Hi, the blind makers we supply keep asking for a smart motor for roller blinds that are already on the wall. It's a battery drive that hangs below the blind and pulls its bead chain. The chain has 4.5 mm beads at 6 mm pitch and comes as a closed loop, which the fitter mustn't have to cut. It should raise a 3 kg blind, with 0.45 N m at 30 rpm on the chain wheel, and hold it at any height with the motor off. People work it with up, stop and down on the unit or by phone over Bluetooth, and it remembers both end positions.

Keep it within 50 mm wide, 45 mm off the wall and 230 mm tall at its tallest, and under 330 g. It runs on 7.4 V like our other cordless products and may draw 6.3 W at full load. A charge should last a month at one raise and one lowering a day, 2 m of chain each way, and it charges on the wall from a USB-C phone charger. It hangs behind glass in dry rooms, at -20 to 65 °C, and must be quiet enough for a bedroom. EN 13120 wants the chain loop held taut, and loops vary, so it has to take up at least 14 mm of difference in drop. A child's finger (the 5.6 mm probe) mustn't get in beside the chain.

We expect 60,000 a year. We have our own tool room and assembly lines, so tooling is fine if it saves work on every unit, but I don't want fiddly handling or adjusting on the line. It sells in the lower middle of the market: cost matters a lot, though not so much that blinds start to slip. How you make it and who supplies what is up to you.

**Design reasoning**

## What the chain asks

Fourteen pockets at 6 mm pitch give a pitch radius of 3 / sin(180°/14) = 13.5 mm. One turn moves 84 mm of chain, so 30 rpm is 42 mm/s.

- Rated pull: 0.45 N m / 13.5 mm = 33 N. A 3 kg blind needs 29 N.
- I allow a 0.75 N m peak for a sticking blind, which is 56 N.
- With an assumed 20 N of chain preload, the wheel is pulled up with about 55 N in work and 76 N at peak.

## Fitting a motor into 45 mm of depth

The chain chamber takes 17 mm behind the front face. The deck behind it and the rear wall are 2 mm each, and the bracket takes 4.5 mm.

| Layout | Depth off the wall | Result |
|---|---|---|
| 30.8 mm long motor in line with the wheel | 17 + 2 + 30.8 + 2 + 4.5 = 56 mm, before any gears | too deep |
| Bought right-angle gearbox, as thick as its 24.4 mm motor, behind the wheel | 50 mm | too deep |
| Upright motor below the chamber, flat gear train behind the wheel | 40.5 mm | chosen |

The third layout leaves 15 mm behind the deck for the gears. From the top down come the wheel and gears, the motor, then the battery with the main board in front of it.

## Holding the blind with the motor off

A plain spur train would run back and need a brake. A worm holds by itself. As the last stage, a worm wheel of the same size would carry 0.45 N m / 6.6 mm = 68 N on its teeth. I put the worm first, on the motor shaft, where that force is 7 N.

The ratio is 22 × 30/14 × 30/14 × 41/14 = 296, and 8,900 rpm / 296 = 30 rpm. The worm's lead is 1.885 mm on a 7 mm pitch diameter, a lead angle of 4.9°. It locks from a friction of about 0.08 up. Below that, the motor's brush friction must hold the rest.

| Link | Needs | Has |
|---|---|---|
| Motor | 0.45 / (296 × 0.32) = 4.8 mN m | 5.4 mN m rated |
| Worm wheel's pinion | 13 N on 2.8 mm of width, about 27 MPa; 45 MPa at peak | acetal, which yields at about 45 to 50 MPa at 65 °C: the peak has hardly any margin, so the pinion needs wider teeth or a stronger material; the peak is to be tested at 65 °C |
| Pinion at the output gear | 0.45 / 10.25 mm = 44 N, about 63 MPa; 105 MPa at peak | sintered steel; too much for acetal |
| Output shaft | 76 N × 8.1 mm, 30 MPa in bending; about 34 MPa in torsion at the flat | 6 mm steel |
| Front output bush | 76 × 20.5 / 12.4 = 126 N from the chain, about 150 N with the tooth force, 4.2 MPa | sintered bronze, 6 × 6 mm |
| Case key in the deck | 0.75 / 13.75 mm = 55 N, 5 MPa | 5.6 mm key in a 2 mm deck, plus two screwed ears |

The 32% efficiency assumes a greased friction of 0.1. At 0.17 the motor must run above its rated current to give 0.45 N m.

## Laying in a closed chain

The guide sits at a radius of 16.7 mm, about 1 mm outside the beads. To lift the cord over the wheel's 15.4 mm tips, the beads must swing out to 17.6 mm, so a fixed guide would block the chain. The guide therefore lifts off two pegs. A sliding cover traps both guide and wheel, and its rails come free after about 9 mm.

The fitter snaps two thinned panels out of the cover's crown where the strands leave. In an opening 11 mm from front to back, a strand pushed into a corner would leave over 6 mm, against the 5.6 mm probe. The panels therefore end 0.4 mm in front of the 4.5 mm beads, and a kerb on the main shell rises to 0.4 mm behind them. That makes 5.3 mm from front to back, or 5.5 mm with the cover's 0.2 mm of play, too narrow for the probe wherever the strand lies, as long as moulding adds less than 0.1 mm. The chain may rub, above all where a panel breaks raggedly, which is to be tested.

## Keeping the loop taut

A spring tensioner would have to resist more than the working pull, or the drive would climb its own chain. I use a rack on the drive's back and a pawl on the bracket's tongue, with 16 mm of travel in 2 mm steps. At 76 N the pawl's 14 × 1.25 mm face bears 4.3 MPa. The bearing faces lean 4°, so the load points at the tongue's root and can't bend the pawl out. Pressing the tab toward the wall releases it. A child could do that too, and a slack loop can strangle, so the fitter locks the tab once the loop is taut. To let go, the pawl must move 1.25 mm, and the tab, as the tongue bends along its length, about 1.25 × 2 × 49.5³ / (26² × 122.5) = 3.7 mm. A third wall screw through the tab clamps it on a 6 mm spacer, which fills the 5.9 mm between tab and wall. Both are packed in the box and left out of the model, which shows the tab free to move. In the top notch 16 mm of the tongue lies bare above the tab. Held at both ends, it should take some 80 N to press the pawl out there, which is to be tested.

## Battery and control

Two 14500 cells give 7.4 V and 0.6 Ah in 46 g. Two 18650 cells would last longer, but at 65 mm long they don't fit the 55 mm between the charging socket and the plugs, and at about 47 g each they bring the drive to some 338 g, over the limit.

An eight-pole magnet on the motor's rear shaft and two Hall latches give 16 counts a motor turn, about 4,700 a wheel turn. End positions are stored counts. Six wires run from the motor to the main board and three from the battery. Both harnesses stay inside the housing and cross no moving joint.

## Pieces and how they are made

At 60,000 a year moulds and powder tools pay. Only the worm and the output shaft are machined.

| Piece | Material | Process | What it asks of the shape |
|---|---|---|---|
| Main and rear shell, cover, button carrier, wall bracket | ABS | injection moulding | 2 mm housing walls, draft, slides for side features |
| Light pipe | clear PC | injection moulding | crush ribs |
| Sprocket, chain guide | acetal | injection moulding | two slides meet in the sprocket's cord groove |
| Worm wheel with pinion | acetal | injection moulding | straight teeth that leave the mould |
| Gear case halves | PA6-GF30 | injection moulding | a slide for the motor's face |
| Two cluster gears, output gear | steel | sintering | steps along one axis |
| Worm | brass C360 | turning | thread runs out at both ends |
| Output shaft | 11SMnPb30 | turning, flat milled | all diameters in one chucking |
| Damping pads, battery tape | EPDM, foam | die cutting | flat, self-adhesive |
| Main and Hall board | FR4 | etched and soldered | |

Bought: 370-size motor, magnet, two bushes, three 2 × 14 mm pins, battery, switches, connectors, screws and the tab's nylon spacer.

## Assembly and service

1. Build the gear unit in its rear half: bush, motor with worm, pins, gears, output shaft, grease. Close it with three screws.
2. Lay the main shell face down. Press in the light pipe and buttons, then screw in the board.
3. Put the gear unit's boss and key through the deck, screw down its ears and plug it in.
4. Stick the battery to the board, plug it in, and close the rear shell with five screws.
5. From the front, press on the sprocket, then add guide and cover.

Nothing is adjusted on the line. A child could slide the cover up over a detent with two ramps and free the chain. This detent has a ramp only for closing. Its back is square and holds from a friction of 0.14 up, where dry ABS on ABS has about 0.3; the pull it bears is to be tested. To open the cover, the fitter presses the detent in with a small screwdriver, through a 2.5 mm hole at the arrow's foot. The guide then lifts off by hand. A new battery means undoing the five screws and peeling the old pack off its tape.

## Check against the brief

| Target | Verdict |
|---|---|
| 50 × 45 × 230 mm | met: 45 wide, 40.5 deep, 204 tall in the highest notch |
| Under 330 g | to be weighed; estimated at 290 g |
| 3 kg, 0.45 N m at 30 rpm | to be tested: 0.51 N m at a friction of 0.1; a nearly empty pack turns slower, about 24 rpm at 6 V, which needs a faster motor or the buyer's consent |
| 7.4 V, 6.3 W | voltage met; power missed: the motor alone takes 0.85 A × 7.4 V = 6.3 W, and the board's 30 mA make it 6.5 W. It needs a motor that takes 0.82 A at most at full load, which may cost more; to be measured in the drive, as friction above 0.1 draws more |
| Holds with motor off | to be tested with fresh grease, where friction may fall below 0.08 |
| A month per charge | to be tested: a 48 s run at 0.88 A, board included, takes 12 mAh and rest 2.4 mAh a day. That is 23 days if lowering costs as much as raising, 42 if it costs nothing. A month allows lowering about 0.44 A; if it draws more, the pack must hold more. Cells for more than 65 °C may shorten all these times |
| USB-C charging on the wall | socket in the underside, clear of the release tab; the charging circuit is to be tested |
| Buttons, Bluetooth, end positions | buttons met; Bluetooth and stored ends to be tested with the firmware, and a chain that jumps a pocket shifts the ends |
| Closed 4.5 / 6 mm chain | met, laid in uncut |
| 14 mm adjustment | met, 16 mm |
| EN 13120 | to be tested: with the tab locked, both tab and cover need a screwdriver, but a fitter who leaves the tab's screw out leaves the danger, which stays open until the tongue has a lock that can't be left out; 2 mm steps set the preload only coarsely |
| 5.6 mm finger | not shown: the openings are drawn 5.3 mm from front to back, 5.5 mm with the cover's play, and moulding tolerances can use up the 0.1 mm left. They must be added up, and panel edge and kerb brought closer if need be; to be confirmed with the probe on moulded pieces |
| -20 to 65 °C | missed for charging: lithium cells take charge only from about 0 to 45 °C, and the charger reads their thermistor. Running is to be tested, as 65 °C is above the cells' usual 60 °C: the pack needs cells rated for more than 65 °C, which may hold less. Would charging at 0 to 45 °C do for the buyer? |
| Bedroom noise | to be tested; rubber pads damp the motor, but it is screwed to the gear case; the fastest wheel is acetal |
| Lower-middle cost | not costed; the unit cost, with tooling spread over 60,000 a year, is to be worked out before release |

Three more weak spots: the worm touches its straight-toothed wheel on a small patch, estimated at 85 MPa. Greased acetal seldom bears that for long, so a throated wheel or a tougher plastic is to be worked out, and wear needs a life test. The crown panels can't be put back once they are snapped out. Sun through glass yellows white ABS and makes it brittle, so the outer pieces need a UV-stabilised grade.

## Cells and motor are still to be found

The model below still has ordinary cells and the 0.85 A motor, and none of the other changes named above. The worm wheel with its pinion, the tongue's lock and the finger openings hold up its release until they are changed or shown to be safe. The cells hold it up too, until a supplier names some for more than 65 °C, and their capacity; so do the motor, unless the buyer accepts 6.5 W and about 24 rpm on a nearly empty pack, and charging, unless 0 to 45 °C will do.

design.py (build123d, millimetres) builds the pieces and their assembly, and ends with product, the parts list, where each made piece names the folder of its shop programs. Its other words: bodies: what moves as one, the first standing still; joins: how the copies of a body hold; joints: a tree, each at 0 in the pose drawn; after: joints that move first; holds_by: the pair that keeps a setting, or hand, or load; stops: copies that meet at the end of a range; couples: gears, screws, belts and cables; followers: pushed along until they touch; cables: drawn only; order: each copy with the way it comes from, and how far; show: about six seconds of the product at work; stands: false if it is held, hung or bolted down; mounted: what a wall, door or bench holds; comes_out: pulls right out; limbs: a latch, tab or flap that bends as part of its piece; carries: the load of its use; yearly: how many are made in a year; spec: the ratings, loads, sizes and flows of such a product; drives: what moves each axis; tools: tool points with their payload. Part 1 of 2:

FILE: design.py
"""Battery drive for the bead chain of a roller blind: 7.4 V, 0.45 N m at 30 rpm.

Housing pieces are built with X across, Y up from the underside and Z forward from the back face, which is how their moulds open.
The gear case has the same directions and levels, with its origin on the output shaft's axis. Round pieces turn about their own Z.
"""
import functools
import math

from build123d import *


def tan(degrees):
    return math.tan(math.radians(degrees))


def polar(r, degrees, start=(0, 0)):
    return start[0] + r * math.cos(math.radians(degrees)), start[1] + r * math.sin(math.radians(degrees))


# Housing
HEIGHT, DEPTH, TOP_R = 180, 36, 22.5
AXIS = HEIGHT - TOP_R  # the sprocket turns in the middle of the round top
SEAM = 2.4  # where the two shells meet, and the body is widest
DRAFT, RIB_DRAFT, PIN_DRAFT = 2, 1, 0.6
WALL, RIB, GAP, CHAMFER, LEAD_IN = 2, 1.4, 0.2, 0.3, 1
EDGE_R, FOOT_R, DECK_R, SHOULDER_R = 3, 1, 0.6, 1
DECK, SHOULDER = 19, 128.2  # back wall and floor of the chain chamber
HUMP_HALF, HUMP_Y, HUMP_Z = 19.1, 138.5, 23.3  # the deck steps forward over the worm
STRIP_R, STRIP_DEEP, STRIP_BLEND = 8.8, 1.2, 1.2
BUTTON_D, BUTTON_TOP, BUTTON_PITCH = 10.9, 35.4, 16.2
BUTTON_Y = [22.6 + k * BUTTON_PITCH for k in range(3)]  # down, stop, up
LIGHT_Y, LIGHT_D = 9.2, 1.2

# Cover
COVER_SEAM, TONGUE, TONGUE_HALF, FLAP = 118, 111.3, 18.3, 27.3
SKIRT, SKIRT_DRAFT = 1.5, 0.6
SLOT_W, SLOT_END, SIDE_SLOT, CROWN_SLOT_ANGLE, SKIRT_END = 1.6, 33.5, 10.2, 25, 130.9
GRIP_TOP, GRIP_PITCH, GRIP_W, RELIEF, RELIEF_SLOPE = 128.6, 2.14, 0.9, 0.35, 40
GRIP_LINES = [(0, 17.5), (3.2, 17.5), (5.2, 17.5), (4.9, 17.5), (4.9, 17.5), (0, 14.4), (0, 9), (0, 4.9)]  # inner and outer end
ARROW_TIP, ARROW_HEAD, ARROW_LONG, ARROW_HALF, ARROW_STEM = 127.5, 2.6, 4.4, 3.1, 1.3
NECK_IN, NECK_FRONT = 1.85, DEPTH - WALL - GAP  # the body's neck under the cover
RAIL_X, RAIL_H, RAIL_Y = 18.9, 1.3, 119.5  # rails in the cover's flaps
GLIDE_X, GLIDE_W, GLIDE_H, GLIDE_Y = 6.6, 1.2, 0.15, (112.7, 127.5)  # ribs on the neck, on which the cover lies flat under a thumb
LUG_W, LUG_Z, LUG_H, LUG_TIP, LUG_NOSE = 5, 22, 2.5, 21.45, 0.9  # crown lug
PIER_W, PIER_FROM, PIER_TO = 8, 16.3, 19.3  # the lug's pier, between the chain's strands
CATCH_W, CATCH_T, CATCH_ROOT, CATCH_Y, CATCH_TIP, CATCH_H, CATCH_HOLE_D = 8, 1.2, 112.2, 123.6, 125, 1.1, 2.5  # detent finger, and the hole over it
KERB_R, KERB_H, KERB_RISE, KERB_RISE_Y = 19.8, 2.2, 4.65, 8  # the kerb behind the skirt; from 8 above the axis it rises to 0.4 behind the beads
KNOCK_ANGLE, KNOCK_Z, KNOCK_T, SCORE_WEB = 57, 28.95, 0.95, 0.3  # a knock-out's edges, its wall and its score; it ends 0.4 in front of the beads

# Screws of the shells
SCREW_D, SCREW_L, BOARD_SCREW_L, PILOT_D, CLEAR_D, BOSS_D = 2.2, 9.5, 6.5, 1.75, 2.4, 4.8
WELL_D, PILLAR_WALL, PILLAR_FLOOR = 4.7, 1.2, 1.6  # a well's size at its floor
CORNER_X, CORNER_Y, CORNER_Z = 15.6, (6.6, 73), 22
CROWN_Y, CROWN_Z = AXIS + 16.5, 8.4
SHELL_SCREWS = [(s * CORNER_X, y, CORNER_Z) for y in CORNER_Y for s in (-1, 1)] + [(0, CROWN_Y, CROWN_Z)]
LIP_T, LIP_TOP, LIP_PLAY = 1.3, 4.2, 0.15

# Buttons and light pipe, behind the front wall
CAP_BORE, CAP_FLANGE, CAP_ROOF, STEM_D = 8.8, 12.6, 1.4, 2.4
ARM_W, ARM_T, ARM_ROOT, SPINE_W, SPINE_T = 3, 1.2, -14, 4.6, 1.5
CARRIER_Z = DEPTH - STRIP_DEEP - WALL - 0.1
STUD_D, STUD_L, POST_D = 2, 3.6, 4.4
STUDS = [(ARM_ROOT - SPINE_W / 2, BUTTON_Y[1] + s * BUTTON_PITCH / 2) for s in (-1, 1)]
PIPE_D, PIPE_FOOT, PIPE_BOSS_Z = 2.6, 29.2, 30.2
CRUSH, CRUSH_W = 0.09, 0.4  # crush ribs: their crests are so much tight, and the land between them as much loose

# Gear train, 22 x 2.14 x 2.14 x 2.93 = 296 : 1. The worm comes first, where the torque is least: its wheel's teeth bear 7 N.
MODULE, PRESSURE_ANGLE, SHIFT, LASH, TIP_GAP = 0.5, 20, 0.4, 0.05, 0.5  # pinions are shifted out and their wheels in; each tooth is thinned by the lash
WHEEL_TEETH, PINION_TEETH, CLUSTER_TEETH, OUTPUT_TEETH = 22, 14, 30, 41
WORM_M, WORM_PD, WORM_LASH, WORM_L, WORM_OUT = 0.6, 7, 0.1, 9, 13.5  # the last from the motor's face to the worm's middle
LEAD = math.pi * WORM_M  # a lead angle of 4.9 degrees
STAGE_ANGLES = (265, 326, 262)  # from the output shaft to the upper cluster gear, on to the lower one, and on to the worm wheel
UPPER_AT = polar(MODULE * (PINION_TEETH + OUTPUT_TEETH) / 2, STAGE_ANGLES[0])
LOWER_AT = polar(MODULE * (PINION_TEETH + CLUSTER_TEETH) / 2, STAGE_ANGLES[1], UPPER_AT)
WHEEL_AT = polar(MODULE * (PINION_TEETH + CLUSTER_TEETH) / 2, STAGE_ANGLES[2], LOWER_AT)
LOWER_SEAT, UPPER_SEAT, CLUSTER_W, CLUSTER_H, END_PLAY = 4.5, 7.75, 2.8, 7.2, 0.25
WHEEL_W, WHEEL_PINION_H, WHEEL_WEB, WHEEL_WEB_R, WHEEL_RIM_R = 4, 7.5, 1.6, 5.4, 4.2
PIN_D, PIN_L, PIN_BORE, PIN_PRESS, PIN_SLIP, PIN_BOSS_D, UPPER_PIN_Z = 2, 14, 2.1, 0.02, 0.12, 4.8, 4.4
OUTPUT_Z, OUTPUT_L, OUTPUT_W, OUTPUT_HUB_D = 12, 6, 4, 9  # the output gear's middle, its length with the hub, and its teeth's width
JOURNAL_PLAY, KNURL = 0.04, 0.06  # the shaft's knurl is drawn plain, at its crests
BUSH_BORE, BUSH_D, BUSH_L = 6, 10, 6  # ISO 2795 sintered bush
BUSH_FROM = OUTPUT_L / 2 + GAP  # each side of the output gear's middle, as the shaft's lengths are
SHAFT_D, SHAFT_FLAT, SHAFT_BACK, FLAT_FROM, SHAFT_FRONT = 6, 4.5, -8.8, 10.5, 21.2

# Motor
MOTOR_X, MOTOR_FACE, MOTOR_Z = WHEEL_AT[0] - (WORM_M * WHEEL_TEETH + WORM_PD) / 2, WHEEL_AT[1] - WORM_OUT, 15
MOTOR_D, MOTOR_L, MOTOR_BOSS_D, MOTOR_BOSS_H, MOTOR_HOLES, MOTOR_SHAFT_D = 24.4, 30.8, 6.4, 1.6, 17, 2  # 370 size
MOTOR_SHAFT_OUT, MOTOR_SHAFT_BACK, TAG_X, TAG_W, TAG_T, TAG_L = WORM_OUT + WORM_L / 2, 8.2, 9, 1.5, 0.4, 4
MOTOR_KNURL_D, MOTOR_KNURL_L = 2.08, 4
MAGNET_D, MAGNET_H, MAGNET_GAP = 13, 3, 1.9
PAD_L, PAD_W, PAD_T, PAD_SQUEEZE, PAD_Y = 14, 10, 1, 0.2, 92  # 40 Shore A
SADDLE_Y, SADDLE_PLAY = (86, 96, 106), 0.6
PAD_SEAT_Z = MOTOR_Z + MOTOR_D / 2 + PAD_T - PAD_SQUEEZE

# Gear case
CASE_WALL, CASE_BACK, WAIST_BACK, SPLIT, WAIST_FRONT, HOOD_FRONT = 1.5, 2.3, 5.5, 11.6, 16.8, 21
HOOD_HALF, HOOD_TOP, HOOD_KNEE, WAIST_SLANT = 13.5, -23.4, -38, 15
MOTOR_WALL, MOTOR_SCREW_HOLE = 2.4, 3.2
CASE_BOSS_D, BOSS_LIP, BOSS_PLAY, KEY_D, KEY_FRONT = 13.2, 0.9, 0.2, 5.6, 19.6
CASE_SCREWS = [(8.2, 12.6), (-14.7, -19), (12.3, -41.3)]  # each lug stands well into the case's wall
CASE_LUG_D, CASE_LUG_H, CASE_PILOT_D, SPIGOT_D, SPIGOT_H = 7, 4.4, 1.88, 4, 2
EARS, EAR_D, EAR_T, EAR_HOLE = [(s * 16.3, 0) for s in (-1, 1)], 6.4, 2, 2.7  # they are screwed to the main shell
PINS = [(WHEEL_AT, CASE_BACK, LOWER_SEAT, WHEEL_PINION_H + WHEEL_WEB), (LOWER_AT, CASE_BACK, LOWER_SEAT, CLUSTER_H),
        (UPPER_AT, UPPER_PIN_Z, UPPER_SEAT, CLUSTER_H)]  # each pin's place and rear end, and the seat and length of its gear's hub

# Sprocket and guide for 4.5 mm beads at 6 mm pitch
POCKETS, CHAIN_PITCH, POCKET_R, CORD_W = 14, 6, 2.35, 1.8
PITCH_R = CHAIN_PITCH / 2 / math.sin(math.pi / POCKETS)
TIP_R, TIP_HALF, CORD_R, RIM_R, SPROCKET_W, HUB_D = 15.4, 2.9, 12.7, 9.4, 7.2, 10
CHAIN_Z, HUB_FRONT = 26.3, 33.6
GUIDE_R, GUIDE_T, GUIDE_HORN, GUIDE_FRONT, GUIDE_FOOT, GUIDE_HALF = 16.7, 1.8, 4, 33.8, -28, 15
PEG_D, PEG_H, PEG_PLAY, PEGS, SLEEVE_D = 3.6, 7.5, 0.2, [(s * 10.5, -24) for s in (-1, 1)], 6.8

# Boards, sockets and battery
BOARD_T, BOARD_Z, BOARD_HALF, BOARD_FOOT, BOARD_TOP = 1.2, 26.6, 18, 3.1, 68.4
NOTCH_X, NOTCH_Y = 12.6, 9.8
BOARD_SCREWS = [(-9.5, 14.5), (10.5, 43)]
LEDGE_X, LEDGE_Y = 17.2, (12, 61)
SWITCH_W, SWITCH_BODY, SWITCH_H, SWITCH_BUTTON_D, SWITCH_TRAVEL, SWITCH_PLAY = 6, 3.5, 5, 3.5, 0.25, 0.3
USB_W, USB_H, USB_L, USB_MOUTH = 8.94, 3.26, 6.8, 1.9  # USB Type-C receptacle
USB_Z = BOARD_Z - USB_H / 2
USB_PLUG_W, USB_PLUG_H = 12.8, 7  # room for the USB Type-C plug's 12.35 x 6.5 grip
PH_PITCH, PH_W, PH_H, PH_ROW, PH_PLUG_H, PH_HOLE, PH_GRIP = 2, 4.5, 6, 1.7, 8, 0.75, 0.03  # JST PH
SOCKET_Y, MOTOR_SOCKET_X, BATTERY_SOCKET_X = 65.7, -1.5, -13.5
HALL_R, HALL_BORE, HALL_WIRE_Y, HALL_WIRE_HOLE, TAG_HOLE = 11.6, 4, 8.6, 0.8, 1.7
HALL_TOP = MOTOR_FACE - MOTOR_L - MOTOR_BOSS_H
BATTERY_W, BATTERY_T, BATTERY_L, BATTERY_FOOT = 29, 14.6, 52, 10.5
TAPE_W, TAPE_L, TAPE_T, TAPE_SQUEEZE = 14, 40, 5, 1.3  # soft polyurethane foam, which presses with 6 N
BATTERY_Z = BOARD_Z - TAPE_T + TAPE_SQUEEZE - BATTERY_T / 2
BATTERY_LEAD_Y = 47

# Wall bracket
TAB_R, TONGUE_BACK, TONGUE_FRONT, TAB_LINES, TAB_PITCH, TAB_FIRST = 8, 1.4, 3.8, (7, 6.5, 5.4, 3), 1.8, 1.2
TONGUE_ROOT, CRANK, RELEASE_SWING = 47, 5, 4
SWELL, SWELL_Y = 0.5, (2, 12)  # the tongue thickens toward the wall over this length
PAWL_Y, PAWL_TIP, PAWL_LEAN, PAWL_W, RACK_PITCH, RACK_TIP = 20, 5.35, 4, 14, 2, 4.1
RAIL_HALF, WING_HALF, BRACKET_TOP, BRACKET_FRONT, BRACKET_BACK, BRACKET_WALL = 12.4, 15.4, 156, -0.1, -4.5, 2.2
TROUGH_HALF, TROUGH_Z, WALL_SCREW_Y, WALL_HOLE_D, LOCK_Y = 7.2, -1.9, (74, 134), 4, -3.5
TENSION, LIFT_OFF = 16, 27  # rack and hooks bear over 16 mm; at 27 the hooks are past the rail's ends, and the drive is free
OVERTRAVEL = 0.6  # the stop lies so far past the lowest notch, so that the pawl drops in there too

# Back of the rear shell
HOOK_Y, HOOK_L, HOOK_T, HOOK_STEM, HOOK_LIP = (62, 136), 10, 1.7, 2.4, 2.6
HOOKS = [(HOOK_Y[0], WING_HALF + GAP), (HOOK_Y[1], RAIL_HALF + GAP)]
CHANNEL_HALF, CHANNEL_Z, CHANNEL_END, CHANNEL_WALL = 8.4, 5.4, 62, 1.8
CRADLE_Y, CRADLE_TOP, POCKET_T, POCKET_PLAY = (16, 41), 13.5, 1.8, 0.3
POCKET_FROM, POCKET_TO = 25, (45, 55)  # the left wall ends below the battery's lead
END_RIB_X, END_RIB_W = 7.5, 5

BOTTOM = (Align.CENTER, Align.CENTER, Align.MIN)
UPWARD = (Align.CENTER, Align.MIN)


def level(z):
    return Plane.XY.offset(z)


def half(z):
    """Half the body's width, z in front of the back face."""
    return TOP_R - abs(z - SEAM) * tan(DRAFT)


def arch(r, z, corner=0):
    """The body's outline, r to each side, at the level z."""
    with BuildSketch(level(z)) as outline:
        with BuildLine():
            Polyline((-r, AXIS), (-r, TOP_R - r), (r, TOP_R - r), (r, AXIS))
            ThreePointArc((r, AXIS), (0, AXIS + r), (-r, AXIS))
        make_face()
        if corner:
            fillet(outline.vertices().group_by(Axis.Y)[0], corner)
    return outline.sketch


def ribbed(land, crest, count, z, width=CRUSH_W):
    """A round section with ribs along it, at the level z."""
    with BuildSketch(level(z)) as section:
        with PolarLocations(crest / 2, count):
            Rectangle(crest - land + 0.2, width)
        Circle(crest / 2, mode=Mode.INTERSECT)
        Circle(land / 2)
    return section.sketch


def hull(r, back, front, edge, draft=DRAFT):
    """A drafted body of that outline, rounded along the sides and the top of its front."""
    with BuildPart() as body:
        extrude(arch(r, back), amount=front - back, dir=(0, 0, 1), taper=draft)
        fillet([e for e in body.faces().sort_by(Axis.Z)[-1].edges() if e.center().Y > TOP_R], edge)
    return body.part


def cover_plan(grow, z):
    """All that lies above the cover's seam, which dips in an arc."""
    dip = COVER_SEAM - TONGUE
    r = (TONGUE_HALF**2 + dip**2) / (2 * dip)
    with BuildSketch(level(z)) as plan:
        with Locations((0, COVER_SEAM - grow)):
            Rectangle(4 * TOP_R, 4 * TOP_R, align=UPWARD)
        with Locations((0, TONGUE + r)):
            Circle(r + grow)
    return plan.sketch


@functools.cache
def housing_form(t):
    """The main shell's solid form, t under its outer surface."""
    with BuildPart() as seat:
        extrude(cover_plan(t + GAP / 2, DEPTH), amount=FLAP - t - DEPTH, dir=(0, 0, 1), taper=RIB_DRAFT)
        add(hull(half(DECK) - NECK_IN - t, DECK, NECK_FRONT - t, max(SKIRT - t, 0.5)), mode=Mode.SUBTRACT)
    with BuildPart() as form:
        add(hull(TOP_R - t, SEAM, DEPTH - t, EDGE_R - t))
        with BuildSketch(level(DEPTH - t)):  # button strip
            SlotCenterToCenter(2 * BUTTON_Y[-1], 2 * (STRIP_R + t * tan(22.5)), rotation=90)
        extrude(amount=-STRIP_DEEP, taper=45, mode=Mode.SUBTRACT)
        if not t:
            strip = [e for e in form.edges(Select.LAST) if e.bounding_box().size.Z < 0.01 and abs(e.center().X) < STRIP_R + 0.1 and e.center().Y > BUTTON_Y[0]]
            fillet(strip, STRIP_BLEND)
            underside = form.faces().sort_by(Axis.Y)[0]
            fillet([e for e in underside.edges() if e.center().Z > SEAM + 1], FOOT_R)
        add(seat.part, mode=Mode.SUBTRACT)
        with BuildSketch(level(DEPTH)):  # chain chamber
            with Locations((0, SHOULDER - t - GAP)):
                Rectangle(4 * TOP_R, 4 * TOP_R, align=UPWARD)
        extrude(amount=DECK - t - DEPTH, taper=RIB_DRAFT, mode=Mode.SUBTRACT)
        if not t:
            deck = form.faces().filter_by(Plane.XY).filter_by_position(Axis.Z, DECK - 0.01, DECK + 0.01)[0]
            fillet(deck.edges().sort_by(Axis.Y)[0], SHOULDER_R)
            deck = form.faces().filter_by(Plane.XY).filter_by_position(Axis.Z, DECK - 0.01, DECK + 0.01)[0]
            fillet(deck.edges().sort_by(Axis.Y)[1:], DECK_R)
        with BuildSketch(level(DECK - t)):  # hump over the worm
            with Locations((0, SHOULDER - t - 1)):
                Rectangle(2 * (HUMP_HALF - t), HUMP_Y - SHOULDER + 1, align=UPWARD)
        extrude(amount=HUMP_Z - DECK, taper=RIB_DRAFT)
    return form.part


def catch_bump(grow, width):
    """The detent's bump: a ramp of 45 degrees for the closing cover, and a square back that keeps it shut."""
    top, foot = NECK_FRONT + CATCH_H + grow, 0.3 + CATCH_H + grow
    with BuildPart() as bump:
        with BuildSketch(Plane.YZ):
            Polygon((CATCH_Y - foot, NECK_FRONT), (CATCH_Y + foot, NECK_FRONT), (CATCH_Y + 0.3, top), (CATCH_Y - foot + CATCH_H * tan(RIB_DRAFT), top), align=None)
        extrude(amount=width / 2, both=True)
    return bump.part


def saddles(width, root, top):
    """Three ribs across a shell that stiffen it and lead the motor to its pad"""
    with BuildPart() as ribs:
        with BuildSketch(level(root)):
            with Locations(*[(0, y) for y in SADDLE_Y]):
                Rectangle(width, RIB + 0.1)
        extrude(amount=top - root, taper=PIN_DRAFT)
        with BuildSketch(Plane.XZ):
            with Locations((MOTOR_X, MOTOR_Z)):
                Circle(MOTOR_D / 2 + SADDLE_PLAY)
                Rectangle(PAD_W + 2, 2 * DEPTH)
        extrude(amount=-HEIGHT, mode=Mode.SUBTRACT)
    return ribs.part


def kerb():
    """It backs the free edge of the cover's skirt. In the crown it rises, and closes the chain's openings behind the beads."""
    with BuildPart() as wall:
        with BuildSketch(level(DECK)):
            with Locations((0, AXIS)):
                Circle(KERB_R)
                Rectangle(2 * KERB_R, AXIS - SHOULDER + 2 * GAP, align=(Align.CENTER, Align.MAX))
                Circle(KERB_R - RIB, mode=Mode.SUBTRACT)
                Rectangle(2 * (KERB_R - RIB), AXIS, align=(Align.CENTER, Align.MAX), mode=Mode.SUBTRACT)
                Rectangle(PIER_W + 2 * WALL, TOP_R, align=UPWARD, mode=Mode.SUBTRACT)
        extrude(amount=KERB_RISE, taper=RIB_DRAFT)
        with Locations((0, AXIS + KERB_RISE_Y, DECK + KERB_H)):
            Box(4 * TOP_R, 4 * TOP_R, TOP_R, align=(Align.CENTER, Align.MAX, Align.MIN), mode=Mode.SUBTRACT)
    return wall.part


def make_main_shell():
    inside = DEPTH - WALL
    with BuildPart() as shell:
        add(housing_form(0))
        add(housing_form(WALL), mode=Mode.SUBTRACT)

        # screw bosses, tied to the side walls
        corners = [(x, y) for x, y, z in SHELL_SCREWS[:-1]]
        with BuildSketch(level(inside)):
            with Locations(*corners):
                Circle(BOSS_D / 2 + 0.1)
        extrude(amount=CORNER_Z - inside, taper=PIN_DRAFT)
        with BuildSketch(level(inside + 0.3)):
            with Locations(*[(math.copysign(CORNER_X + 3.3, x), y) for x, y in corners]):
                Rectangle(3.4, RIB)
        extrude(amount=CORNER_Z + 1.5 - inside, taper=PIN_DRAFT)
        with BuildSketch(level(DECK - WALL)):
            with Locations((0, CROWN_Y)):
                Circle(BOSS_D / 2)
        extrude(amount=CROWN_Z + WALL - DECK, taper=PIN_DRAFT)
        for x, y, z in SHELL_SCREWS:
            with BuildSketch(level(z)):
                with Locations((x, y)):
                    Circle(PILOT_D / 2)
            extrude(amount=(inside if z == CORNER_Z else DECK - WALL) - z, taper=PIN_DRAFT, mode=Mode.SUBTRACT)

        # bosses and ledges under the board
        board_front = BOARD_Z + BOARD_T
        with BuildSketch(level(inside + 0.3)):
            with Locations(*BOARD_SCREWS):
                Circle(BOSS_D / 2)
            with Locations(*[(s * (LEDGE_X + 1.6), y) for s in (-1, 1) for y in LEDGE_Y]):
                Rectangle(3.2, RIB)
        extrude(amount=board_front - inside - 0.3, taper=PIN_DRAFT)
        with BuildSketch(level(board_front)):
            with Locations(*BOARD_SCREWS):
                Circle(PILOT_D / 2)
        extrude(amount=inside + 0.2 - board_front, taper=PIN_DRAFT, mode=Mode.SUBTRACT)

        # ribs under the motor's pad
        with BuildSketch(level(inside)):
            with Locations((MOTOR_X, PAD_Y)):
                with GridLocations(PAD_W / 2 - RIB / 2, 0, 3, 1):
                    Rectangle(RIB, PAD_L)
        extrude(amount=PAD_SEAT_Z - inside, taper=PIN_DRAFT)
        add(saddles(2 * half(inside) - WALL / 2, inside, DECK))

        # bosses for the gear case's ears, tied to the side walls
        with BuildSketch(level(DECK - WALL)):
            with Locations(*[(x, AXIS + y) for x, y in EARS]):
                Circle(BOSS_D / 2)
            with Locations(*[(x + math.copysign(3, x), AXIS + y) for x, y in EARS]):
                Rectangle(3, RIB)
        extrude(amount=SPLIT + WALL - DECK, taper=PIN_DRAFT)
        with BuildSketch(level(SPLIT)):
            with Locations(*[(x, AXIS + y) for x, y in EARS]):
                Circle(PILOT_D / 2)
        extrude(amount=DECK - WALL - SPLIT, taper=PIN_DRAFT, mode=Mode.SUBTRACT)

        # ribs and studs for the button carrier
        with BuildSketch(level(inside)):
            with Locations(*STUDS):
                Rectangle(RIB, BUTTON_PITCH - 2 * ARM_W)
        extrude(amount=CARRIER_Z - inside, taper=RIB_DRAFT)
        with Locations(*[(x, y, CARRIER_Z - STUD_L) for x, y in STUDS]):
            Cone(STUD_D / 2 - CHAMFER, STUD_D / 2, CHAMFER, align=BOTTOM)
            with Locations((0, 0, CHAMFER)):
                Cylinder(STUD_D / 2, inside - CARRIER_Z + STUD_L - CHAMFER, align=BOTTOM)

        # button holes, and the light hole with its boss
        strip_inside = inside - STRIP_DEEP
        with BuildSketch(level(strip_inside)):
            with Locations((0, LIGHT_Y)):
                Circle(BOSS_D / 2)
        extrude(amount=PIPE_BOSS_Z - strip_inside, taper=DRAFT)
        with Locations((0, LIGHT_Y, PIPE_BOSS_Z)):
            Cylinder(PIPE_D / 2, strip_inside - PIPE_BOSS_Z, align=BOTTOM, mode=Mode.SUBTRACT)
            Cone(PIPE_D / 2 + CHAMFER, PIPE_D / 2, CHAMFER, align=BOTTOM, mode=Mode.SUBTRACT)
            Cylinder(LIGHT_D / 2, DEPTH - PIPE_BOSS_Z, align=BOTTOM, mode=Mode.SUBTRACT)
        with BuildSketch(level(strip_inside)):
            with Locations(*[(0, y) for y in BUTTON_Y]):
                Circle(BUTTON_D / 2 + GAP + 0.1)
        extrude(amount=WALL, taper=RIB_DRAFT, mode=Mode.SUBTRACT)

        # deck: a round hole for the gear case's boss, and an oblong one for its key
        with Locations((0, AXIS, DECK - WALL)):
            Cylinder((CASE_BOSS_D + BOSS_PLAY) / 2, WALL, align=BOTTOM, mode=Mode.SUBTRACT)
            Cone((CASE_BOSS_D + BOSS_PLAY) / 2 + CHAMFER, (CASE_BOSS_D + BOSS_PLAY) / 2, CHAMFER, align=BOTTOM, mode=Mode.SUBTRACT)
        with BuildSketch(level(DECK - WALL)):
            with Locations((UPPER_AT[0], AXIS + UPPER_AT[1])):
                SlotCenterToCenter(2 * GAP, KEY_D + BOSS_PLAY, rotation=STAGE_ANGLES[0])
        extrude(amount=WALL, mode=Mode.SUBTRACT)

        # pegs for the chain guide
        with Locations(*[(x, AXIS + y, HUMP_Z) for x, y in PEGS]):
            Cone(PEG_D / 2, PEG_D / 2 - PEG_H * tan(PIN_DRAFT), PEG_H, align=BOTTOM)
        chamfer(shell.edges(Select.LAST).group_by(Axis.Z)[-1], 2 * CHAMFER)

        add(kerb())

        # pier with the lug that holds the cover's crown
        with BuildSketch(level(DECK)):
            with Locations((0, AXIS + PIER_FROM)):
                RectangleRounded(PIER_W, PIER_TO - PIER_FROM, 1, align=UPWARD)
        extrude(amount=LUG_Z + LUG_H - DECK, taper=RIB_DRAFT)
        with BuildSketch(Plane.XZ.offset(-AXIS - LUG_TIP)):
            with Locations((0, LUG_Z)):
                Rectangle(LUG_W, LUG_H, align=UPWARD)
        extrude(amount=LUG_TIP - PIER_TO + 0.5)
        chamfer(shell.edges(Select.LAST).group_by(Axis.Y)[-1], LUG_NOSE)

        # grooves for the cover's rails, flared at their mouths, and the ribs that it glides on
        foot, roof, mouth = RAIL_Y - 0.5, FLAP + RAIL_H + 2 * GAP, SHOULDER - GAP
        with BuildSketch(Plane.YZ.offset(RAIL_X - GAP), Plane.YZ.offset(GAP - RAIL_X - WALL)):
            Polygon((foot, FLAP), (mouth + 0.5, FLAP), (mouth + 0.5, roof + LEAD_IN), (mouth, roof + LEAD_IN), (mouth - 1.5 * LEAD_IN, roof), (foot, roof), align=None)
        extrude(amount=WALL, mode=Mode.SUBTRACT)
        with BuildSketch(level(NECK_FRONT)):
            with Locations(*[(s * GLIDE_X, GLIDE_Y[0]) for s in (-1, 1)]):
                Rectangle(GLIDE_W, GLIDE_Y[1] - GLIDE_Y[0], align=UPWARD)
        extrude(amount=GLIDE_H, taper=45)

        # detent finger, cut free in the neck and thinned
        with BuildSketch(level(NECK_FRONT - WALL)):
            with Locations((0, CATCH_ROOT)):
                Rectangle(CATCH_W + 2, CATCH_TIP + 1 - CATCH_ROOT, align=UPWARD)
        extrude(amount=WALL - CATCH_T, mode=Mode.SUBTRACT)
        with BuildSketch(level(NECK_FRONT)):
            with Locations((0, CATCH_ROOT)):
                Rectangle(CATCH_W + 2, CATCH_TIP + 1 - CATCH_ROOT, align=UPWARD)
                Rectangle(CATCH_W, CATCH_TIP - CATCH_ROOT, align=UPWARD, mode=Mode.SUBTRACT)
        extrude(amount=-CATCH_T, mode=Mode.SUBTRACT)
        add(catch_bump(0, CATCH_W - 2))

        # underside: notch for the bracket's tongue; mouth of the charging socket
        with Locations((0, 0, SEAM)):
            Box(2 * CHANNEL_HALF, 3 * WALL, CHANNEL_Z - SEAM, align=BOTTOM, mode=Mode.SUBTRACT)
        with BuildSketch(Plane.XZ.offset(-USB_MOUTH + 0.3)):
            with Locations((0, USB_Z)):
                RectangleRounded(USB_PLUG_W, USB_PLUG_H, 2.5)
        extrude(amount=WALL, mode=Mode.SUBTRACT)
        with BuildSketch(Plane.XZ):
            with Locations((0, USB_Z)):
                RectangleRounded(USB_W + 0.6, USB_H + 0.6, 1.4)
        extrude(amount=-2 * WALL, mode=Mode.SUBTRACT)
    return shell.part


def channel_form(t):
    """The channel for the bracket's tongue in the back, grown by t."""
    with BuildPart() as form:
        with BuildSketch():
            with Locations((0, -WALL if not t else WALL + 0.3)):
                Rectangle(2 * (CHANNEL_HALF + t), CHANNEL_END + t + (WALL if not t else -WALL - 0.3), align=UPWARD)
        extrude(amount=CHANNEL_Z + t, taper=RIB_DRAFT)
    return form.part


def pawl_y(z):
    """The pawl's and the rack's bearing faces lean so that their load points at the tongue's root, and can't bend it out of the rack."""
    return PAWL_Y - (PAWL_TIP - z) * tan(PAWL_LEAN)


def make_rear_shell():
    lip_r = TOP_R - WALL - LIP_PLAY
    with BuildPart() as shell:
        extrude(arch(TOP_R, SEAM, FOOT_R), amount=-SEAM, dir=(0, 0, 1), taper=DRAFT)
        fillet(shell.faces().sort_by(Axis.Z)[0].edges(), DECK_R)
        chamfer(shell.faces().sort_by(Axis.Z)[-1].edges(), CHAMFER)  # the seam's shadow line

        # locating lip
        extrude(arch(lip_r, SEAM), amount=LIP_TOP - SEAM, dir=(0, 0, 1), taper=3 * DRAFT)
        extrude(arch(lip_r - LIP_T, WALL), amount=LIP_TOP, dir=(0, 0, 1), mode=Mode.SUBTRACT)

        # the tongue's channel, and on it the battery's cradle, end ribs and side walls, all clear of its lead
        add(channel_form(CHANNEL_WALL))
        with BuildSketch(level(WALL)):
            with Locations(*[(0, y) for y in CRADLE_Y]):
                Rectangle(BATTERY_W + 4, RIB)
        extrude(amount=CRADLE_TOP - WALL, taper=PIN_DRAFT)
        with BuildSketch(Plane.XZ.offset(-BATTERY_FOOT)):
            with Locations((0, BATTERY_Z)):
                SlotOverall(BATTERY_W + 2 * POCKET_PLAY, BATTERY_T)
        extrude(amount=-BATTERY_L, mode=Mode.SUBTRACT)
        for x, y, way in ((0, BATTERY_FOOT - POCKET_PLAY, -1), (END_RIB_X, BATTERY_FOOT + BATTERY_L + POCKET_PLAY, 1)):
            with BuildSketch(level(WALL)):
                with Locations((x, y + way * POCKET_T / 2)):
                    Rectangle(END_RIB_W, POCKET_T)
            rib = extrude(amount=CRADLE_TOP - WALL, taper=PIN_DRAFT)
            chamfer(rib.edges().group_by(Axis.Z)[-1].sort_by(Axis.Y)[::way][0], LEAD_IN)
        with BuildSketch(level(WALL)):  # the side walls back the board
            for s, end in zip((-1, 1), POCKET_TO):
                with Locations((s * (BATTERY_W / 2 + POCKET_PLAY + POCKET_T / 2), POCKET_FROM)):
                    Rectangle(POCKET_T, end - POCKET_FROM, align=UPWARD)
        extrude(amount=BOARD_Z - 1.5 * GAP - WALL, taper=PIN_DRAFT)
        add(saddles(2 * (lip_r - LIP_T / 2), WALL, CRADLE_TOP))
        add(channel_form(0), mode=Mode.SUBTRACT)
        with BuildSketch(Plane.YZ):  # rack
            with Locations(*[(-k, 0) for k in range(-RACK_PITCH, TENSION + 1, RACK_PITCH)]):
                tip = pawl_y(RACK_TIP)
                Polygon((tip - CHAMFER, RACK_TIP), (tip, RACK_TIP), (pawl_y(CHANNEL_Z), CHANNEL_Z), (tip - 1.45, CHANNEL_Z), align=None)
        extrude(amount=CHANNEL_HALF, both=True)

        # screw pillars
        for x, y, z in SHELL_SCREWS:
            mouth = WELL_D / 2 + (z - PILLAR_FLOOR) * tan(PIN_DRAFT)
            with BuildSketch(level(WALL)):
                with Locations((x, y)):
                    Circle(mouth + PILLAR_WALL)
            extrude(amount=z - WALL, taper=PIN_DRAFT)
            with BuildSketch():
                with Locations((x, y)):
                    Circle(mouth)
            extrude(amount=z - PILLAR_FLOOR, taper=PIN_DRAFT, mode=Mode.SUBTRACT)
            with Locations((x, y)):
                Cylinder(CLEAR_D / 2, z, align=BOTTOM, mode=Mode.SUBTRACT)

        # ring round the gear case's rear boss
        with BuildSketch(level(WALL)):
            with Locations((0, AXIS)):
                Circle(CASE_BOSS_D / 2 + CASE_WALL)
        extrude(amount=3, taper=DRAFT)
        with Locations((0, AXIS, WALL - 2 * GAP)):
            Cone(CASE_BOSS_D / 2, CASE_BOSS_D / 2 + BOSS_PLAY, 3 + 2 * GAP, align=BOTTOM, mode=Mode.SUBTRACT)

        # hooks for the bracket, each over a window through which the mould forms its lip, and the slide's stop
        lip = BRACKET_FRONT - BRACKET_WALL - LIP_PLAY
        for y, stem in HOOKS:
            with Locations(*[(s * (stem - HOOK_LIP / 2 - 0.1), y) for s in (-1, 1)]):
                Box(HOOK_LIP + 0.2, HOOK_L + 0.4, WALL, align=BOTTOM, mode=Mode.SUBTRACT)
            with BuildSketch(Plane.XZ.offset(-y)):
                Polygon((stem, 0), (stem - 0.03, lip), (stem - HOOK_LIP, lip), (stem - HOOK_LIP + 0.05, lip - HOOK_T + LEAD_IN), (stem - HOOK_LIP + LEAD_IN, lip - HOOK_T),
                        (stem + HOOK_STEM - 1, lip - HOOK_T), (stem + HOOK_STEM - 0.1, lip - HOOK_T + 0.9), (stem + HOOK_STEM, 0), align=None)
                mirror(about=Plane.YZ)
            extrude(amount=HOOK_L / 2, both=True)
        with BuildSketch():
            with Locations(*[(s * (RAIL_HALF + TROUGH_HALF) / 2, BRACKET_TOP + OVERTRAVEL) for s in (-1, 1)]):
                Rectangle(RAIL_HALF - TROUGH_HALF, HOOK_STEM, align=UPWARD)
        extrude(amount=lip)
    return shell.part


SKIRT_BACK = DECK + 1.5 * GAP
SKIRT_R = half(DEPTH - EDGE_R) + (DEPTH - EDGE_R - SKIRT_BACK) * tan(SKIRT_DRAFT)


def cover_form(t, front):
    """The cover's solid form, t under its outer sides."""
    return hull(SKIRT_R - t, SKIRT_BACK, front, EDGE_R - 1.2 * t, SKIRT_DRAFT)


def skirt_slots():
    """Three in each side of the skirt, and two in its crown."""
    flare = (SLOT_END - DECK) * tan(RIB_DRAFT)
    with BuildPart() as slot:
        with BuildSketch(Plane.YZ.offset(TOP_R - 2 * EDGE_R)):
            Polygon((-SLOT_W / 2, SLOT_END), (-SLOT_W / 2 - flare, DECK), (SLOT_W / 2 + flare, DECK), (SLOT_W / 2, SLOT_END), align=None)
        extrude(amount=2 * EDGE_R)
    with BuildPart() as gap:  # the lowest slot runs on behind the flaps
        with BuildSketch(Plane.YZ) as side:
            Polygon((TONGUE, DECK), (SKIRT_END + flare, DECK), (SKIRT_END, SLOT_END), (SHOULDER, SLOT_END),
                    (SHOULDER - GAP, FLAP + GAP), (TONGUE, FLAP + GAP), align=None)
            fillet(side.vertices().group_by(Axis.Y)[-1].sort_by(Axis.X)[0], 2)
        extrude(amount=TOP_R, both=True)
    rows = ((AXIS, (0, 90 - CROWN_SLOT_ANGLE, 90 + CROWN_SLOT_ANGLE, 180)), (AXIS - SIDE_SLOT, (0, 180)))
    return [gap.part] + [Location((0, y, 0), angle) * slot.part for y, angles in rows for angle in angles]


def make_cover():
    with BuildPart() as cover:
        add(cover_form(0, DEPTH))
        add(cover_form(SKIRT, DEPTH - WALL), mode=Mode.SUBTRACT)
        extrude(cover_plan(-GAP / 2, DEPTH), amount=DECK - DEPTH, dir=(0, 0, 1), taper=RIB_DRAFT, mode=Mode.INTERSECT)
        add(skirt_slots(), mode=Mode.SUBTRACT)

        # Beside each crown slot, a knock-out is thinned and scored from inside. The fitter snaps both out; the face and its rim stay whole.
        # The shell's kerb closes the back of each opening, and the 5.3 that stay open from front to back are too little for a child's finger of 5.6 mm
        for s in (-1, 1):
            with BuildSketch(level(SKIRT_BACK)):
                with Locations((0, AXIS)):
                    Circle(SKIRT_R - KNOCK_T)
                    corners = [polar(r, 90 + s * angle) for r, angle in ((TIP_R, CROWN_SLOT_ANGLE), (2 * TOP_R, CROWN_SLOT_ANGLE), (2 * TOP_R, KNOCK_ANGLE), (TIP_R, KNOCK_ANGLE))]
                    Polygon(*corners[::s], align=None, mode=Mode.INTERSECT)
                with Locations(Location((0, AXIS, 0), 90 + s * KNOCK_ANGLE)):
                    Polygon((SKIRT_R - WALL, -1.1), (SKIRT_R - SCORE_WEB, -GAP), (SKIRT_R - SCORE_WEB, GAP), (SKIRT_R - WALL, 1.1), align=None)
            extrude(amount=KNOCK_Z - SKIRT_BACK, taper=SKIRT_DRAFT, mode=Mode.SUBTRACT)

        # grip lines and arrow
        with BuildSketch(level(DEPTH)):
            for k, (inner, outer) in enumerate(GRIP_LINES):
                middles = (-(inner + outer) / 2, (inner + outer) / 2) if inner else (0,)
                with Locations(*[(x, GRIP_TOP - k * GRIP_PITCH) for x in middles]):
                    SlotOverall(outer - inner if inner else 2 * outer, GRIP_W)
            with Locations((0, ARROW_TIP)):
                Polygon((0, 0), (-ARROW_HALF, -ARROW_HEAD), (-ARROW_STEM, -ARROW_HEAD), (-ARROW_STEM, -ARROW_LONG),
                        (ARROW_STEM, -ARROW_LONG), (ARROW_STEM, -ARROW_HEAD), (ARROW_HALF, -ARROW_HEAD), align=None)
        extrude(amount=-RELIEF, taper=RELIEF_SLOPE, mode=Mode.SUBTRACT)

        # rails with a lead-in, the detent's notch and the lug's window
        with BuildSketch(level(FLAP + GAP)):
            root = RAIL_X + 1.5
            Polygon((root, RAIL_Y - 0.3), (RAIL_X + 0.6, RAIL_Y - 0.3), (RAIL_X, RAIL_Y + 0.7), (RAIL_X, SHOULDER - 0.7), (root, SHOULDER - 0.7), align=None)
            mirror(about=Plane.YZ)
        extrude(amount=RAIL_H)
        add(catch_bump(0.1, CATCH_W), mode=Mode.SUBTRACT)
        with Locations((0, CATCH_Y, DEPTH)):  # through this hole a small screwdriver presses the detent in
            Cylinder(CATCH_HOLE_D / 2, 3 * WALL, mode=Mode.SUBTRACT)
        with Locations((0, HEIGHT - WALL, LUG_Z + LUG_H / 2)):
            Box(LUG_W + 2 * GAP, 2 * WALL, LUG_H + 2 * GAP, mode=Mode.SUBTRACT)
    return cover.part


def make_button_carrier():
    back, stem_end = CARRIER_Z - ARM_T, BOARD_Z + BOARD_T + SWITCH_H + SWITCH_PLAY
    caps = [(0, y) for y in BUTTON_Y]
    with BuildPart() as carrier:
        with BuildSketch(level(back)):  # flanges and springy arms
            with Locations(*caps):
                Circle(CAP_FLANGE / 2)
                Rectangle(-ARM_ROOT + 1, ARM_W, align=(Align.MAX, Align.CENTER))
        extrude(amount=ARM_T)
        with BuildSketch(level(CARRIER_Z)):  # spine
            with Locations((STUDS[0][0], BUTTON_Y[1])):
                RectangleRounded(SPINE_W, 2 * BUTTON_PITCH + 2 * ARM_W, 1)
        extrude(amount=-SPINE_T)
        with BuildSketch(level(CARRIER_Z - SPINE_T)):  # posts, pressed onto the shell's studs and backed by the board
            with Locations(*STUDS):
                Circle(POST_D / 2)
        extrude(amount=BOARD_Z + BOARD_T + GAP - CARRIER_Z + SPINE_T, taper=PIN_DRAFT)
        with BuildSketch():  # their holes have three crush ribs
            with Locations(*STUDS):
                Circle((STUD_D + CRUSH) / 2)
                with PolarLocations(STUD_D / 2, 3):
                    Rectangle(1, CRUSH_W, mode=Mode.SUBTRACT)
                Circle((STUD_D - CRUSH) / 2)
        extrude(amount=CARRIER_Z, mode=Mode.SUBTRACT)
        with BuildSketch(level(CARRIER_Z)):
            with Locations(*caps):
                Circle(BUTTON_D / 2)
        extrude(amount=BUTTON_TOP - CARRIER_Z, taper=RIB_DRAFT)
        fillet(carrier.edges().group_by(Axis.Z)[-1], 0.4)
        with BuildSketch(level(back)):
            with Locations(*caps):
                Circle(CAP_BORE / 2)
        extrude(amount=BUTTON_TOP - CAP_ROOF - back, taper=RIB_DRAFT, mode=Mode.SUBTRACT)
        with Locations(*[(x, y, back) for x, y in caps]):  # room for the switches' corners
            Cone(CAP_BORE / 2 + 0.5, CAP_BORE / 2 - 0.1, 1, align=BOTTOM, mode=Mode.SUBTRACT)
        with BuildSketch(level(BUTTON_TOP - CAP_ROOF)):  # stems over the switches
            with Locations(*caps):
                Circle(STEM_D / 2)
        extrude(amount=stem_end - BUTTON_TOP + CAP_ROOF, taper=DRAFT)
        with BuildSketch(level(BUTTON_TOP)):  # down, stop and up, sunk in
            with Locations(Location((0, BUTTON_Y[0], 0), 180), Location((0, BUTTON_Y[2], 0), 0)):
                Polygon((-2.1, -1.3), (2.1, -1.3), (0, 2.1), align=None)
            with Locations(caps[1]):
                with GridLocations(0, 1.8, 1, 2):
                    Rectangle(3.4, GRIP_W)
        extrude(amount=-RELIEF, taper=RELIEF_SLOPE, mode=Mode.SUBTRACT)
    return carrier.part


def make_light_pipe():
    shoulder, r = DEPTH - WALL - STRIP_DEEP - PIPE_FOOT, (PIPE_D - CRUSH) / 2
    with BuildPart() as pipe:  # four crush ribs hold it in its boss
        with BuildSketch(Plane.XZ):
            Polygon((0, 0), (r, 0), (r, shoulder - CHAMFER), (r - CHAMFER, shoulder), (LIGHT_D / 2 - 0.06, shoulder),
                    (LIGHT_D / 2 - 0.1, shoulder + WALL - 0.5), (0, shoulder + WALL - 0.5), align=None)
        revolve(axis=Axis.Z)
        extrude(ribbed(2 * r, PIPE_D + CRUSH, 4, 0), amount=shoulder - 2 * CHAMFER, dir=(0, 0, 1))
    return pipe.part


def make_wall_bracket():
    """A top-hat rail. Its tongue lies in the drive's back, and lets go of the rack when the tab is pressed toward the wall."""
    foot, flange, thick = TONGUE_ROOT + CRANK - 1, BRACKET_FRONT - BRACKET_WALL, TONGUE_FRONT - TONGUE_BACK
    with BuildPart() as bracket:
        with BuildSketch(level(TONGUE_BACK)):  # tongue and tab
            Circle(TAB_R)
            Rectangle(2 * TAB_R, TONGUE_ROOT, align=UPWARD)
        extrude(amount=thick, taper=RIB_DRAFT)
        fillet(bracket.faces().sort_by(Axis.Z)[-1].edges().sort_by(Axis.Y)[:-1], 0.5)
        with BuildSketch(level(TONGUE_FRONT)):  # grip lines
            for k, length in enumerate(TAB_LINES):
                with Locations((0, -TAB_FIRST - k * TAB_PITCH)):
                    SlotOverall(2 * length, GRIP_W)
        extrude(amount=-RELIEF, taper=RELIEF_SLOPE, mode=Mode.SUBTRACT)
        with BuildSketch(Plane.YZ):  # pawl
            Polygon((pawl_y(TONGUE_FRONT), TONGUE_FRONT), (PAWL_Y + 1.7, TONGUE_FRONT), (PAWL_Y + 0.35, PAWL_TIP), (PAWL_Y, PAWL_TIP), align=None)
        extrude(amount=PAWL_W / 2, both=True)
        with BuildSketch(Plane.YZ):  # so thick, the tongue takes over 3 N to let go
            Polygon((SWELL_Y[0], TONGUE_BACK), (SWELL_Y[1], TONGUE_BACK - SWELL), (TONGUE_ROOT + 1, TONGUE_BACK - SWELL), (TONGUE_ROOT, TONGUE_BACK), align=None)
        extrude(amount=TAB_R - GAP, both=True)

        with BuildSketch(level(flange)) as plan:  # rail, with wings for the wider, lower hooks
            with Locations((0, foot)):
                Rectangle(2 * RAIL_HALF, BRACKET_TOP - foot, align=UPWARD)
                Rectangle(2 * WING_HALF, BRACKET_TOP - HOOK_Y[1] + HOOK_Y[0] - foot, align=UPWARD)
            chamfer(plan.vertices().group_by(Axis.Y)[-1] + plan.vertices().group_by(Axis.Y)[1].sort_by(Axis.X)[::3], 1)  # lead-ins
        rail = extrude(amount=BRACKET_WALL)
        chamfer([e for e in rail.edges().group_by(Axis.Z)[-1] if abs(e.center().X) > RAIL_HALF - 1 and e.bounding_box().size.Y > 0.5], LEAD_IN - 0.1)
        with BuildSketch(level(flange)):
            with Locations((0, foot)):
                Rectangle(2 * (TROUGH_HALF + BRACKET_WALL), BRACKET_TOP - foot, align=UPWARD)
        extrude(amount=BRACKET_BACK - flange, taper=DRAFT)
        with BuildSketch(level(BRACKET_FRONT)):
            Rectangle(2 * TROUGH_HALF, HEIGHT, align=UPWARD)
        extrude(amount=TROUGH_Z - BRACKET_FRONT, taper=DRAFT, mode=Mode.SUBTRACT)
        with BuildSketch(Plane.YZ):  # the crank between rail and tongue
            Polygon((TONGUE_ROOT - 0.6, TONGUE_BACK), (foot + 0.5, BRACKET_BACK + 1), (foot + 3.5, TROUGH_Z), (TONGUE_ROOT + 1.6, TONGUE_FRONT), (TONGUE_ROOT - 0.6, TONGUE_FRONT), align=None)
        extrude(amount=TAB_R - GAP, both=True)
        # the last hole is for the screw that locks the tab on a spacer; both are left out, as the tab is drawn free to move
        with Locations(*[(0, y, TROUGH_Z) for y in WALL_SCREW_Y], (0, LOCK_Y, TONGUE_FRONT)):
            CounterSinkHole(WALL_HOLE_D / 2, 3.5, counter_sink_angle=90)
    return bracket.part


def make_sprocket():
    """Beads lie in the pockets and their cord in the groove. It stays on its shaft when the chain is laid in, and the cover traps it"""
    hub_back, hub_front = OUTPUT_Z + FLAT_FROM - CHAIN_Z, HUB_FRONT - CHAIN_Z
    with BuildPart() as sprocket:
        with BuildSketch():
            Circle(TIP_R)
            with PolarLocations(PITCH_R, POCKETS):
                Circle(POCKET_R, mode=Mode.SUBTRACT)
                Polygon((0, -POCKET_R), (TIP_R - PITCH_R, -TIP_HALF), (TIP_R - PITCH_R, TIP_HALF), (0, POCKET_R), align=None, mode=Mode.SUBTRACT)
        extrude(amount=SPROCKET_W / 2, both=True)
        with BuildSketch(Plane.XZ):
            Polygon((CORD_R, -CORD_W / 2), (TIP_R, -CORD_W / 2 - 0.4), (TIP_R, CORD_W / 2 + 0.4), (CORD_R, CORD_W / 2), align=None)
            for s in (-1, 1):  # hollows each side of the web
                Polygon(*[(0, s * WALL / 2), (RIM_R - 0.3, s * WALL / 2), (RIM_R, s * SPROCKET_W / 2), (0, s * SPROCKET_W / 2)][::s], align=None)
        revolve(axis=Axis.Z, mode=Mode.SUBTRACT)
        for end in (hub_back, hub_front):
            with BuildSketch():
                Circle(HUB_D / 2)
            extrude(amount=end, taper=RIB_DRAFT)
        with BuildSketch(level(hub_back)):  # a 6 mm D-bore, 4.5 over the flat
            Circle((SHAFT_D + CRUSH) / 2)
            with Locations((0, SHAFT_FLAT - SHAFT_D / 2)):
                Rectangle(SHAFT_D, SHAFT_D, align=UPWARD, mode=Mode.SUBTRACT)
        extrude(amount=hub_front - hub_back, mode=Mode.SUBTRACT)
        chamfer(sprocket.faces().sort_by(Axis.Z)[0].inner_wires()[0].edges(), 0.5)
        with BuildSketch():  # three short crush ribs press the flat home
            with PolarLocations(SHAFT_D / 2, 3, start_angle=195, angular_range=150, endpoint=True):
                Rectangle(1, CRUSH_W)
            Circle((SHAFT_D - JOURNAL_PLAY - CRUSH) / 2, mode=Mode.SUBTRACT)
        extrude(amount=SPROCKET_W / 2)
    return sprocket.part


def make_chain_guide():
    """It keeps the beads in their pockets, and its straight horns lead them in. It lifts off its pegs to take the chain, and the cover traps it"""
    r = GUIDE_R + GUIDE_T / 2
    with BuildPart() as guide:
        with BuildSketch():
            with BuildLine() as middle:
                Line((-r, GUIDE_HORN), (-r, 0))
                ThreePointArc((-r, 0), (0, -r), (r, 0))
                Line((r, 0), (r, GUIDE_HORN))
            SlotArc(middle.wire(), GUIDE_T)
        extrude(amount=GUIDE_FRONT - HUMP_Z, taper=PIN_DRAFT)
        with BuildSketch():
            with Locations((0, GUIDE_FOOT)):
                RectangleRounded(2 * GUIDE_HALF, -GUIDE_FOOT - GUIDE_R / 3, 3, align=UPWARD)
            Circle(r, mode=Mode.SUBTRACT)
        extrude(amount=GUIDE_T)
        with BuildSketch():
            with Locations(*PEGS):
                Circle(SLEEVE_D / 2)
        extrude(amount=PEG_H, taper=PIN_DRAFT)
        with BuildSketch():
            with Locations(*PEGS):
                Circle((PEG_D + PEG_PLAY) / 2)
        extrude(amount=PEG_H, taper=PIN_DRAFT, mode=Mode.SUBTRACT)
        with Locations(*PEGS):
            Cone((PEG_D + PEG_PLAY) / 2 + 2 * CHAMFER, PEG_D / 2, 2 * CHAMFER + PEG_PLAY / 2, align=BOTTOM, mode=Mode.SUBTRACT)
    return guide.part


def tip_r(count, shift, module=MODULE):
    return module * (count / 2 + 1 + shift)


def teeth(count, shift, z=0, module=MODULE):
    """An involute gear's outline, with a tooth on +X."""
    pitch, angle = module * count / 2, math.radians(PRESSURE_ANGLE)
    base, root, tip = pitch * math.cos(angle), pitch + module * (shift - 1.25), tip_r(count, shift, module)
    involute = lambda r: math.tan(a := math.acos(min(base / r, 1))) - a
    thick = module * (math.pi / 2 + 2 * shift * math.tan(angle)) - LASH
    side = lambda r: math.degrees(thick / (2 * pitch) + involute(pitch) - involute(r))
    low = max(base, root)
    radii = [low + (tip - low) * f for f in (0, 0.15, 0.4, 0.7, 1)]
    with BuildSketch(level(z)) as outline:
        with BuildLine():
            for k in range(count):
                middle, step = 360 * k / count, 360 / count
                for s in (-1, 1):
                    Spline(*[polar(r, middle + s * side(r)) for r in radii])
                    if root < low:
                        Line(polar(root, middle + s * side(low)), polar(low, middle + s * side(low)))
                ThreePointArc(polar(tip, middle - side(tip)), polar(tip, middle), polar(tip, middle + side(tip)))
                ThreePointArc(polar(root, middle + side(low)), polar(root, middle + step / 2), polar(root, middle + step - side(low)))
        make_face()
    return outline.sketch


WORM_TIP_R, WORM_ROOT_R = WORM_PD / 2 + WORM_M, WORM_PD / 2 - 1.25 * WORM_M
WORM_ROOT_W = round(LEAD / 2 + WORM_LASH - 2.5 * WORM_M * tan(PRESSURE_ANGLE), 2)
WORM_BEVEL = 1.5  # at both ends, to below the root


def make_worm():
    """Single start, right hand, pressed onto the motor's knurl"""
    over = WORM_TIP_R + 0.1
    mouth = WORM_ROOT_W / 2 + (over - WORM_ROOT_R) * tan(PRESSURE_ANGLE)
    with BuildPart() as groove:
        with BuildLine() as turn:
            Helix(LEAD, LEAD, WORM_PD / 2)
        with BuildSketch(Plane.XZ):
            Polygon((WORM_ROOT_R, -WORM_ROOT_W / 2), (over, -mouth), (over, mouth), (WORM_ROOT_R, WORM_ROOT_W / 2), align=None)
        sweep(path=turn.line, is_frenet=True)
    with BuildPart() as worm:
        Cylinder(WORM_TIP_R, WORM_L)
        chamfer(worm.edges().filter_by(GeomType.CIRCLE), WORM_BEVEL)
        Cylinder(MOTOR_SHAFT_D / 2, WORM_L, mode=Mode.SUBTRACT)
        chamfer(worm.faces().sort_by(Axis.Z)[0].inner_wires()[0].edges(), CHAMFER)
        for k in range(-3, 3):
            with Locations(Location((0, 0, k * LEAD + LEAD / 4), -90)):
                add(groove.part, mode=Mode.SUBTRACT)
    return worm.part

def make_worm_wheel():
    """In one with the first pinion. Its teeth are straight, to leave the mould. The worm's flanks stand square to them 0.8 to either side
    of the middle, and bear there, well inside the teeth's ends; this takes 0.07 of the worm's lash"""
    middle = MOTOR_Z - LOWER_SEAT
    with BuildPart() as wheel:
        extrude(teeth(WHEEL_TEETH, 0, middle, WORM_M), amount=WHEEL_W / 2, both=True)
        extrude(teeth(PINION_TEETH, SHIFT), amount=WHEEL_PINION_H, dir=(0, 0, 1))
        with Locations((0, 0, WHEEL_PINION_H)):
            Cone(WHEEL_WEB_R - CHAMFER, WHEEL_WEB_R, WHEEL_WEB, align=BOTTOM)
        with BuildSketch(level(middle + WHEEL_W / 2)):
            Circle(WHEEL_RIM_R)
        extrude(amount=WHEEL_PINION_H + WHEEL_WEB - middle - WHEEL_W / 2, taper=DRAFT, mode=Mode.SUBTRACT)
        Cylinder(PIN_BORE / 2, middle, align=BOTTOM, mode=Mode.SUBTRACT)
        Cone(PIN_BORE / 2 + CHAMFER, PIN_BORE / 2, CHAMFER, align=BOTTOM, mode=Mode.SUBTRACT)
    return wheel.part


def make_cluster_gear():
    with BuildPart() as gear:
        extrude(teeth(CLUSTER_TEETH, -SHIFT), amount=CLUSTER_W, dir=(0, 0, 1))
        extrude(teeth(PINION_TEETH, SHIFT, CLUSTER_W), amount=CLUSTER_H - CLUSTER_W, dir=(0, 0, 1))
        Cylinder(PIN_BORE / 2, CLUSTER_H, align=BOTTOM, mode=Mode.SUBTRACT)
        Cone(PIN_BORE / 2 + CHAMFER, PIN_BORE / 2, CHAMFER, align=BOTTOM, mode=Mode.SUBTRACT)
    return gear.part


def make_output_gear():
    with BuildPart() as gear:  # pressed onto the shaft's knurl
        extrude(teeth(OUTPUT_TEETH, -SHIFT, OUTPUT_L / 2 - OUTPUT_W), amount=OUTPUT_W, dir=(0, 0, 1))
        Cylinder(OUTPUT_HUB_D / 2, OUTPUT_L)
        Cylinder(SHAFT_D / 2, OUTPUT_L, mode=Mode.SUBTRACT)
        chamfer(gear.faces().sort_by(Axis.Z)[-1].inner_wires()[0].edges(), CHAMFER)
    return gear.part


def output_shaft_profile():
    """Radius and height, from the rear journal to the front end."""
    journal, seat = (SHAFT_D - JOURNAL_PLAY) / 2, (SHAFT_D + KNURL) / 2
    return [(journal - CHAMFER, SHAFT_BACK), (journal, SHAFT_BACK + CHAMFER), (journal, -OUTPUT_L / 2), (seat, -OUTPUT_L / 2 + CHAMFER),
            (seat, OUTPUT_L / 2 - CHAMFER), (journal, OUTPUT_L / 2), (journal, SHAFT_FRONT - 0.8), (journal - 0.8, SHAFT_FRONT)]


def make_output_shaft():
    with BuildPart() as shaft:
        with BuildSketch(Plane.XZ):
            Polygon((0, SHAFT_BACK), *output_shaft_profile(), (0, SHAFT_FRONT), align=None)
        revolve(axis=Axis.Z)
        with Locations((0, SHAFT_FLAT - SHAFT_D / 2, FLAT_FROM)):
            Box(SHAFT_D, SHAFT_D, SHAFT_FRONT, align=(Align.CENTER, Align.MIN, Align.MIN), mode=Mode.SUBTRACT)
    return shaft.part


@functools.cache
def case_form(t, side):
    """The solid form of the gear case's front half (side 1) or rear half (-1), t under its outer surface. It runs on past the motor's face."""
    waist, hood = (WAIST_FRONT - SPLIT, HOOD_FRONT - SPLIT) if side > 0 else (SPLIT - WAIST_BACK, SPLIT - CASE_BACK)
    rooms = [((0, 0), tip_r(OUTPUT_TEETH, -SHIFT), waist), (UPPER_AT, tip_r(CLUSTER_TEETH, -SHIFT), waist),
             (LOWER_AT, tip_r(CLUSTER_TEETH, -SHIFT), waist if side > 0 else hood), (WHEEL_AT, tip_r(WHEEL_TEETH, 0, WORM_M), hood)]
    left, right, foot = MOTOR_X - HOOD_HALF, MOTOR_X + HOOD_HALF, MOTOR_FACE - 2 * CASE_WALL
    with BuildPart() as form:
        for top, height in ((HOOD_TOP, hood), (UPPER_AT[1] / 2, waist)):  # round the worm and the motor's screws, and on up the left side
            with BuildSketch(level(SPLIT)):
                Polygon((left, foot), (right, foot), (right, top), (left + (top - HOOD_KNEE) * tan(WAIST_SLANT), top), (left, HOOD_KNEE), align=None)
                if t:
                    offset(amount=-t, kind=Kind.INTERSECTION)
            extrude(amount=height - t, taper=RIB_DRAFT)
        for place, r, height in rooms:
            with BuildSketch(level(SPLIT)):
                with Locations(place):
                    Circle(r + TIP_GAP + CASE_WALL - t)
            extrude(amount=height - t, taper=RIB_DRAFT)
    return form.part if side > 0 else form.part.mirror(level(SPLIT))


def bush_seat(side, mouth):
    """The boss round an output bush, which begins at the level mouth, and its bore: the bush is pressed against a lip."""
    r, bore, start, lip = CASE_BOSS_D / 2, BUSH_D / 2 - 0.025, abs(mouth - OUTPUT_Z), BUSH_FROM + BUSH_L
    end = lip + BOSS_LIP
    outlines = ([(0, start), (r, start), (r - 0.06, end - 0.5), (r - 0.5, end), (0, end)],
                [(0, start), (bore + CHAMFER, start), (bore, start + CHAMFER), (bore, lip), (SHAFT_D / 2 + 0.6, lip), (SHAFT_D / 2 + 0.6, end), (0, end)])
    solids = []
    for outline in outlines:
        with BuildPart() as solid:
            with BuildSketch(Plane.XZ):
                Polygon(*[(x, OUTPUT_Z + side * z) for x, z in outline[::side]], align=None)
            revolve(axis=Axis.Z)
        solids.append(solid.part)
    return solids
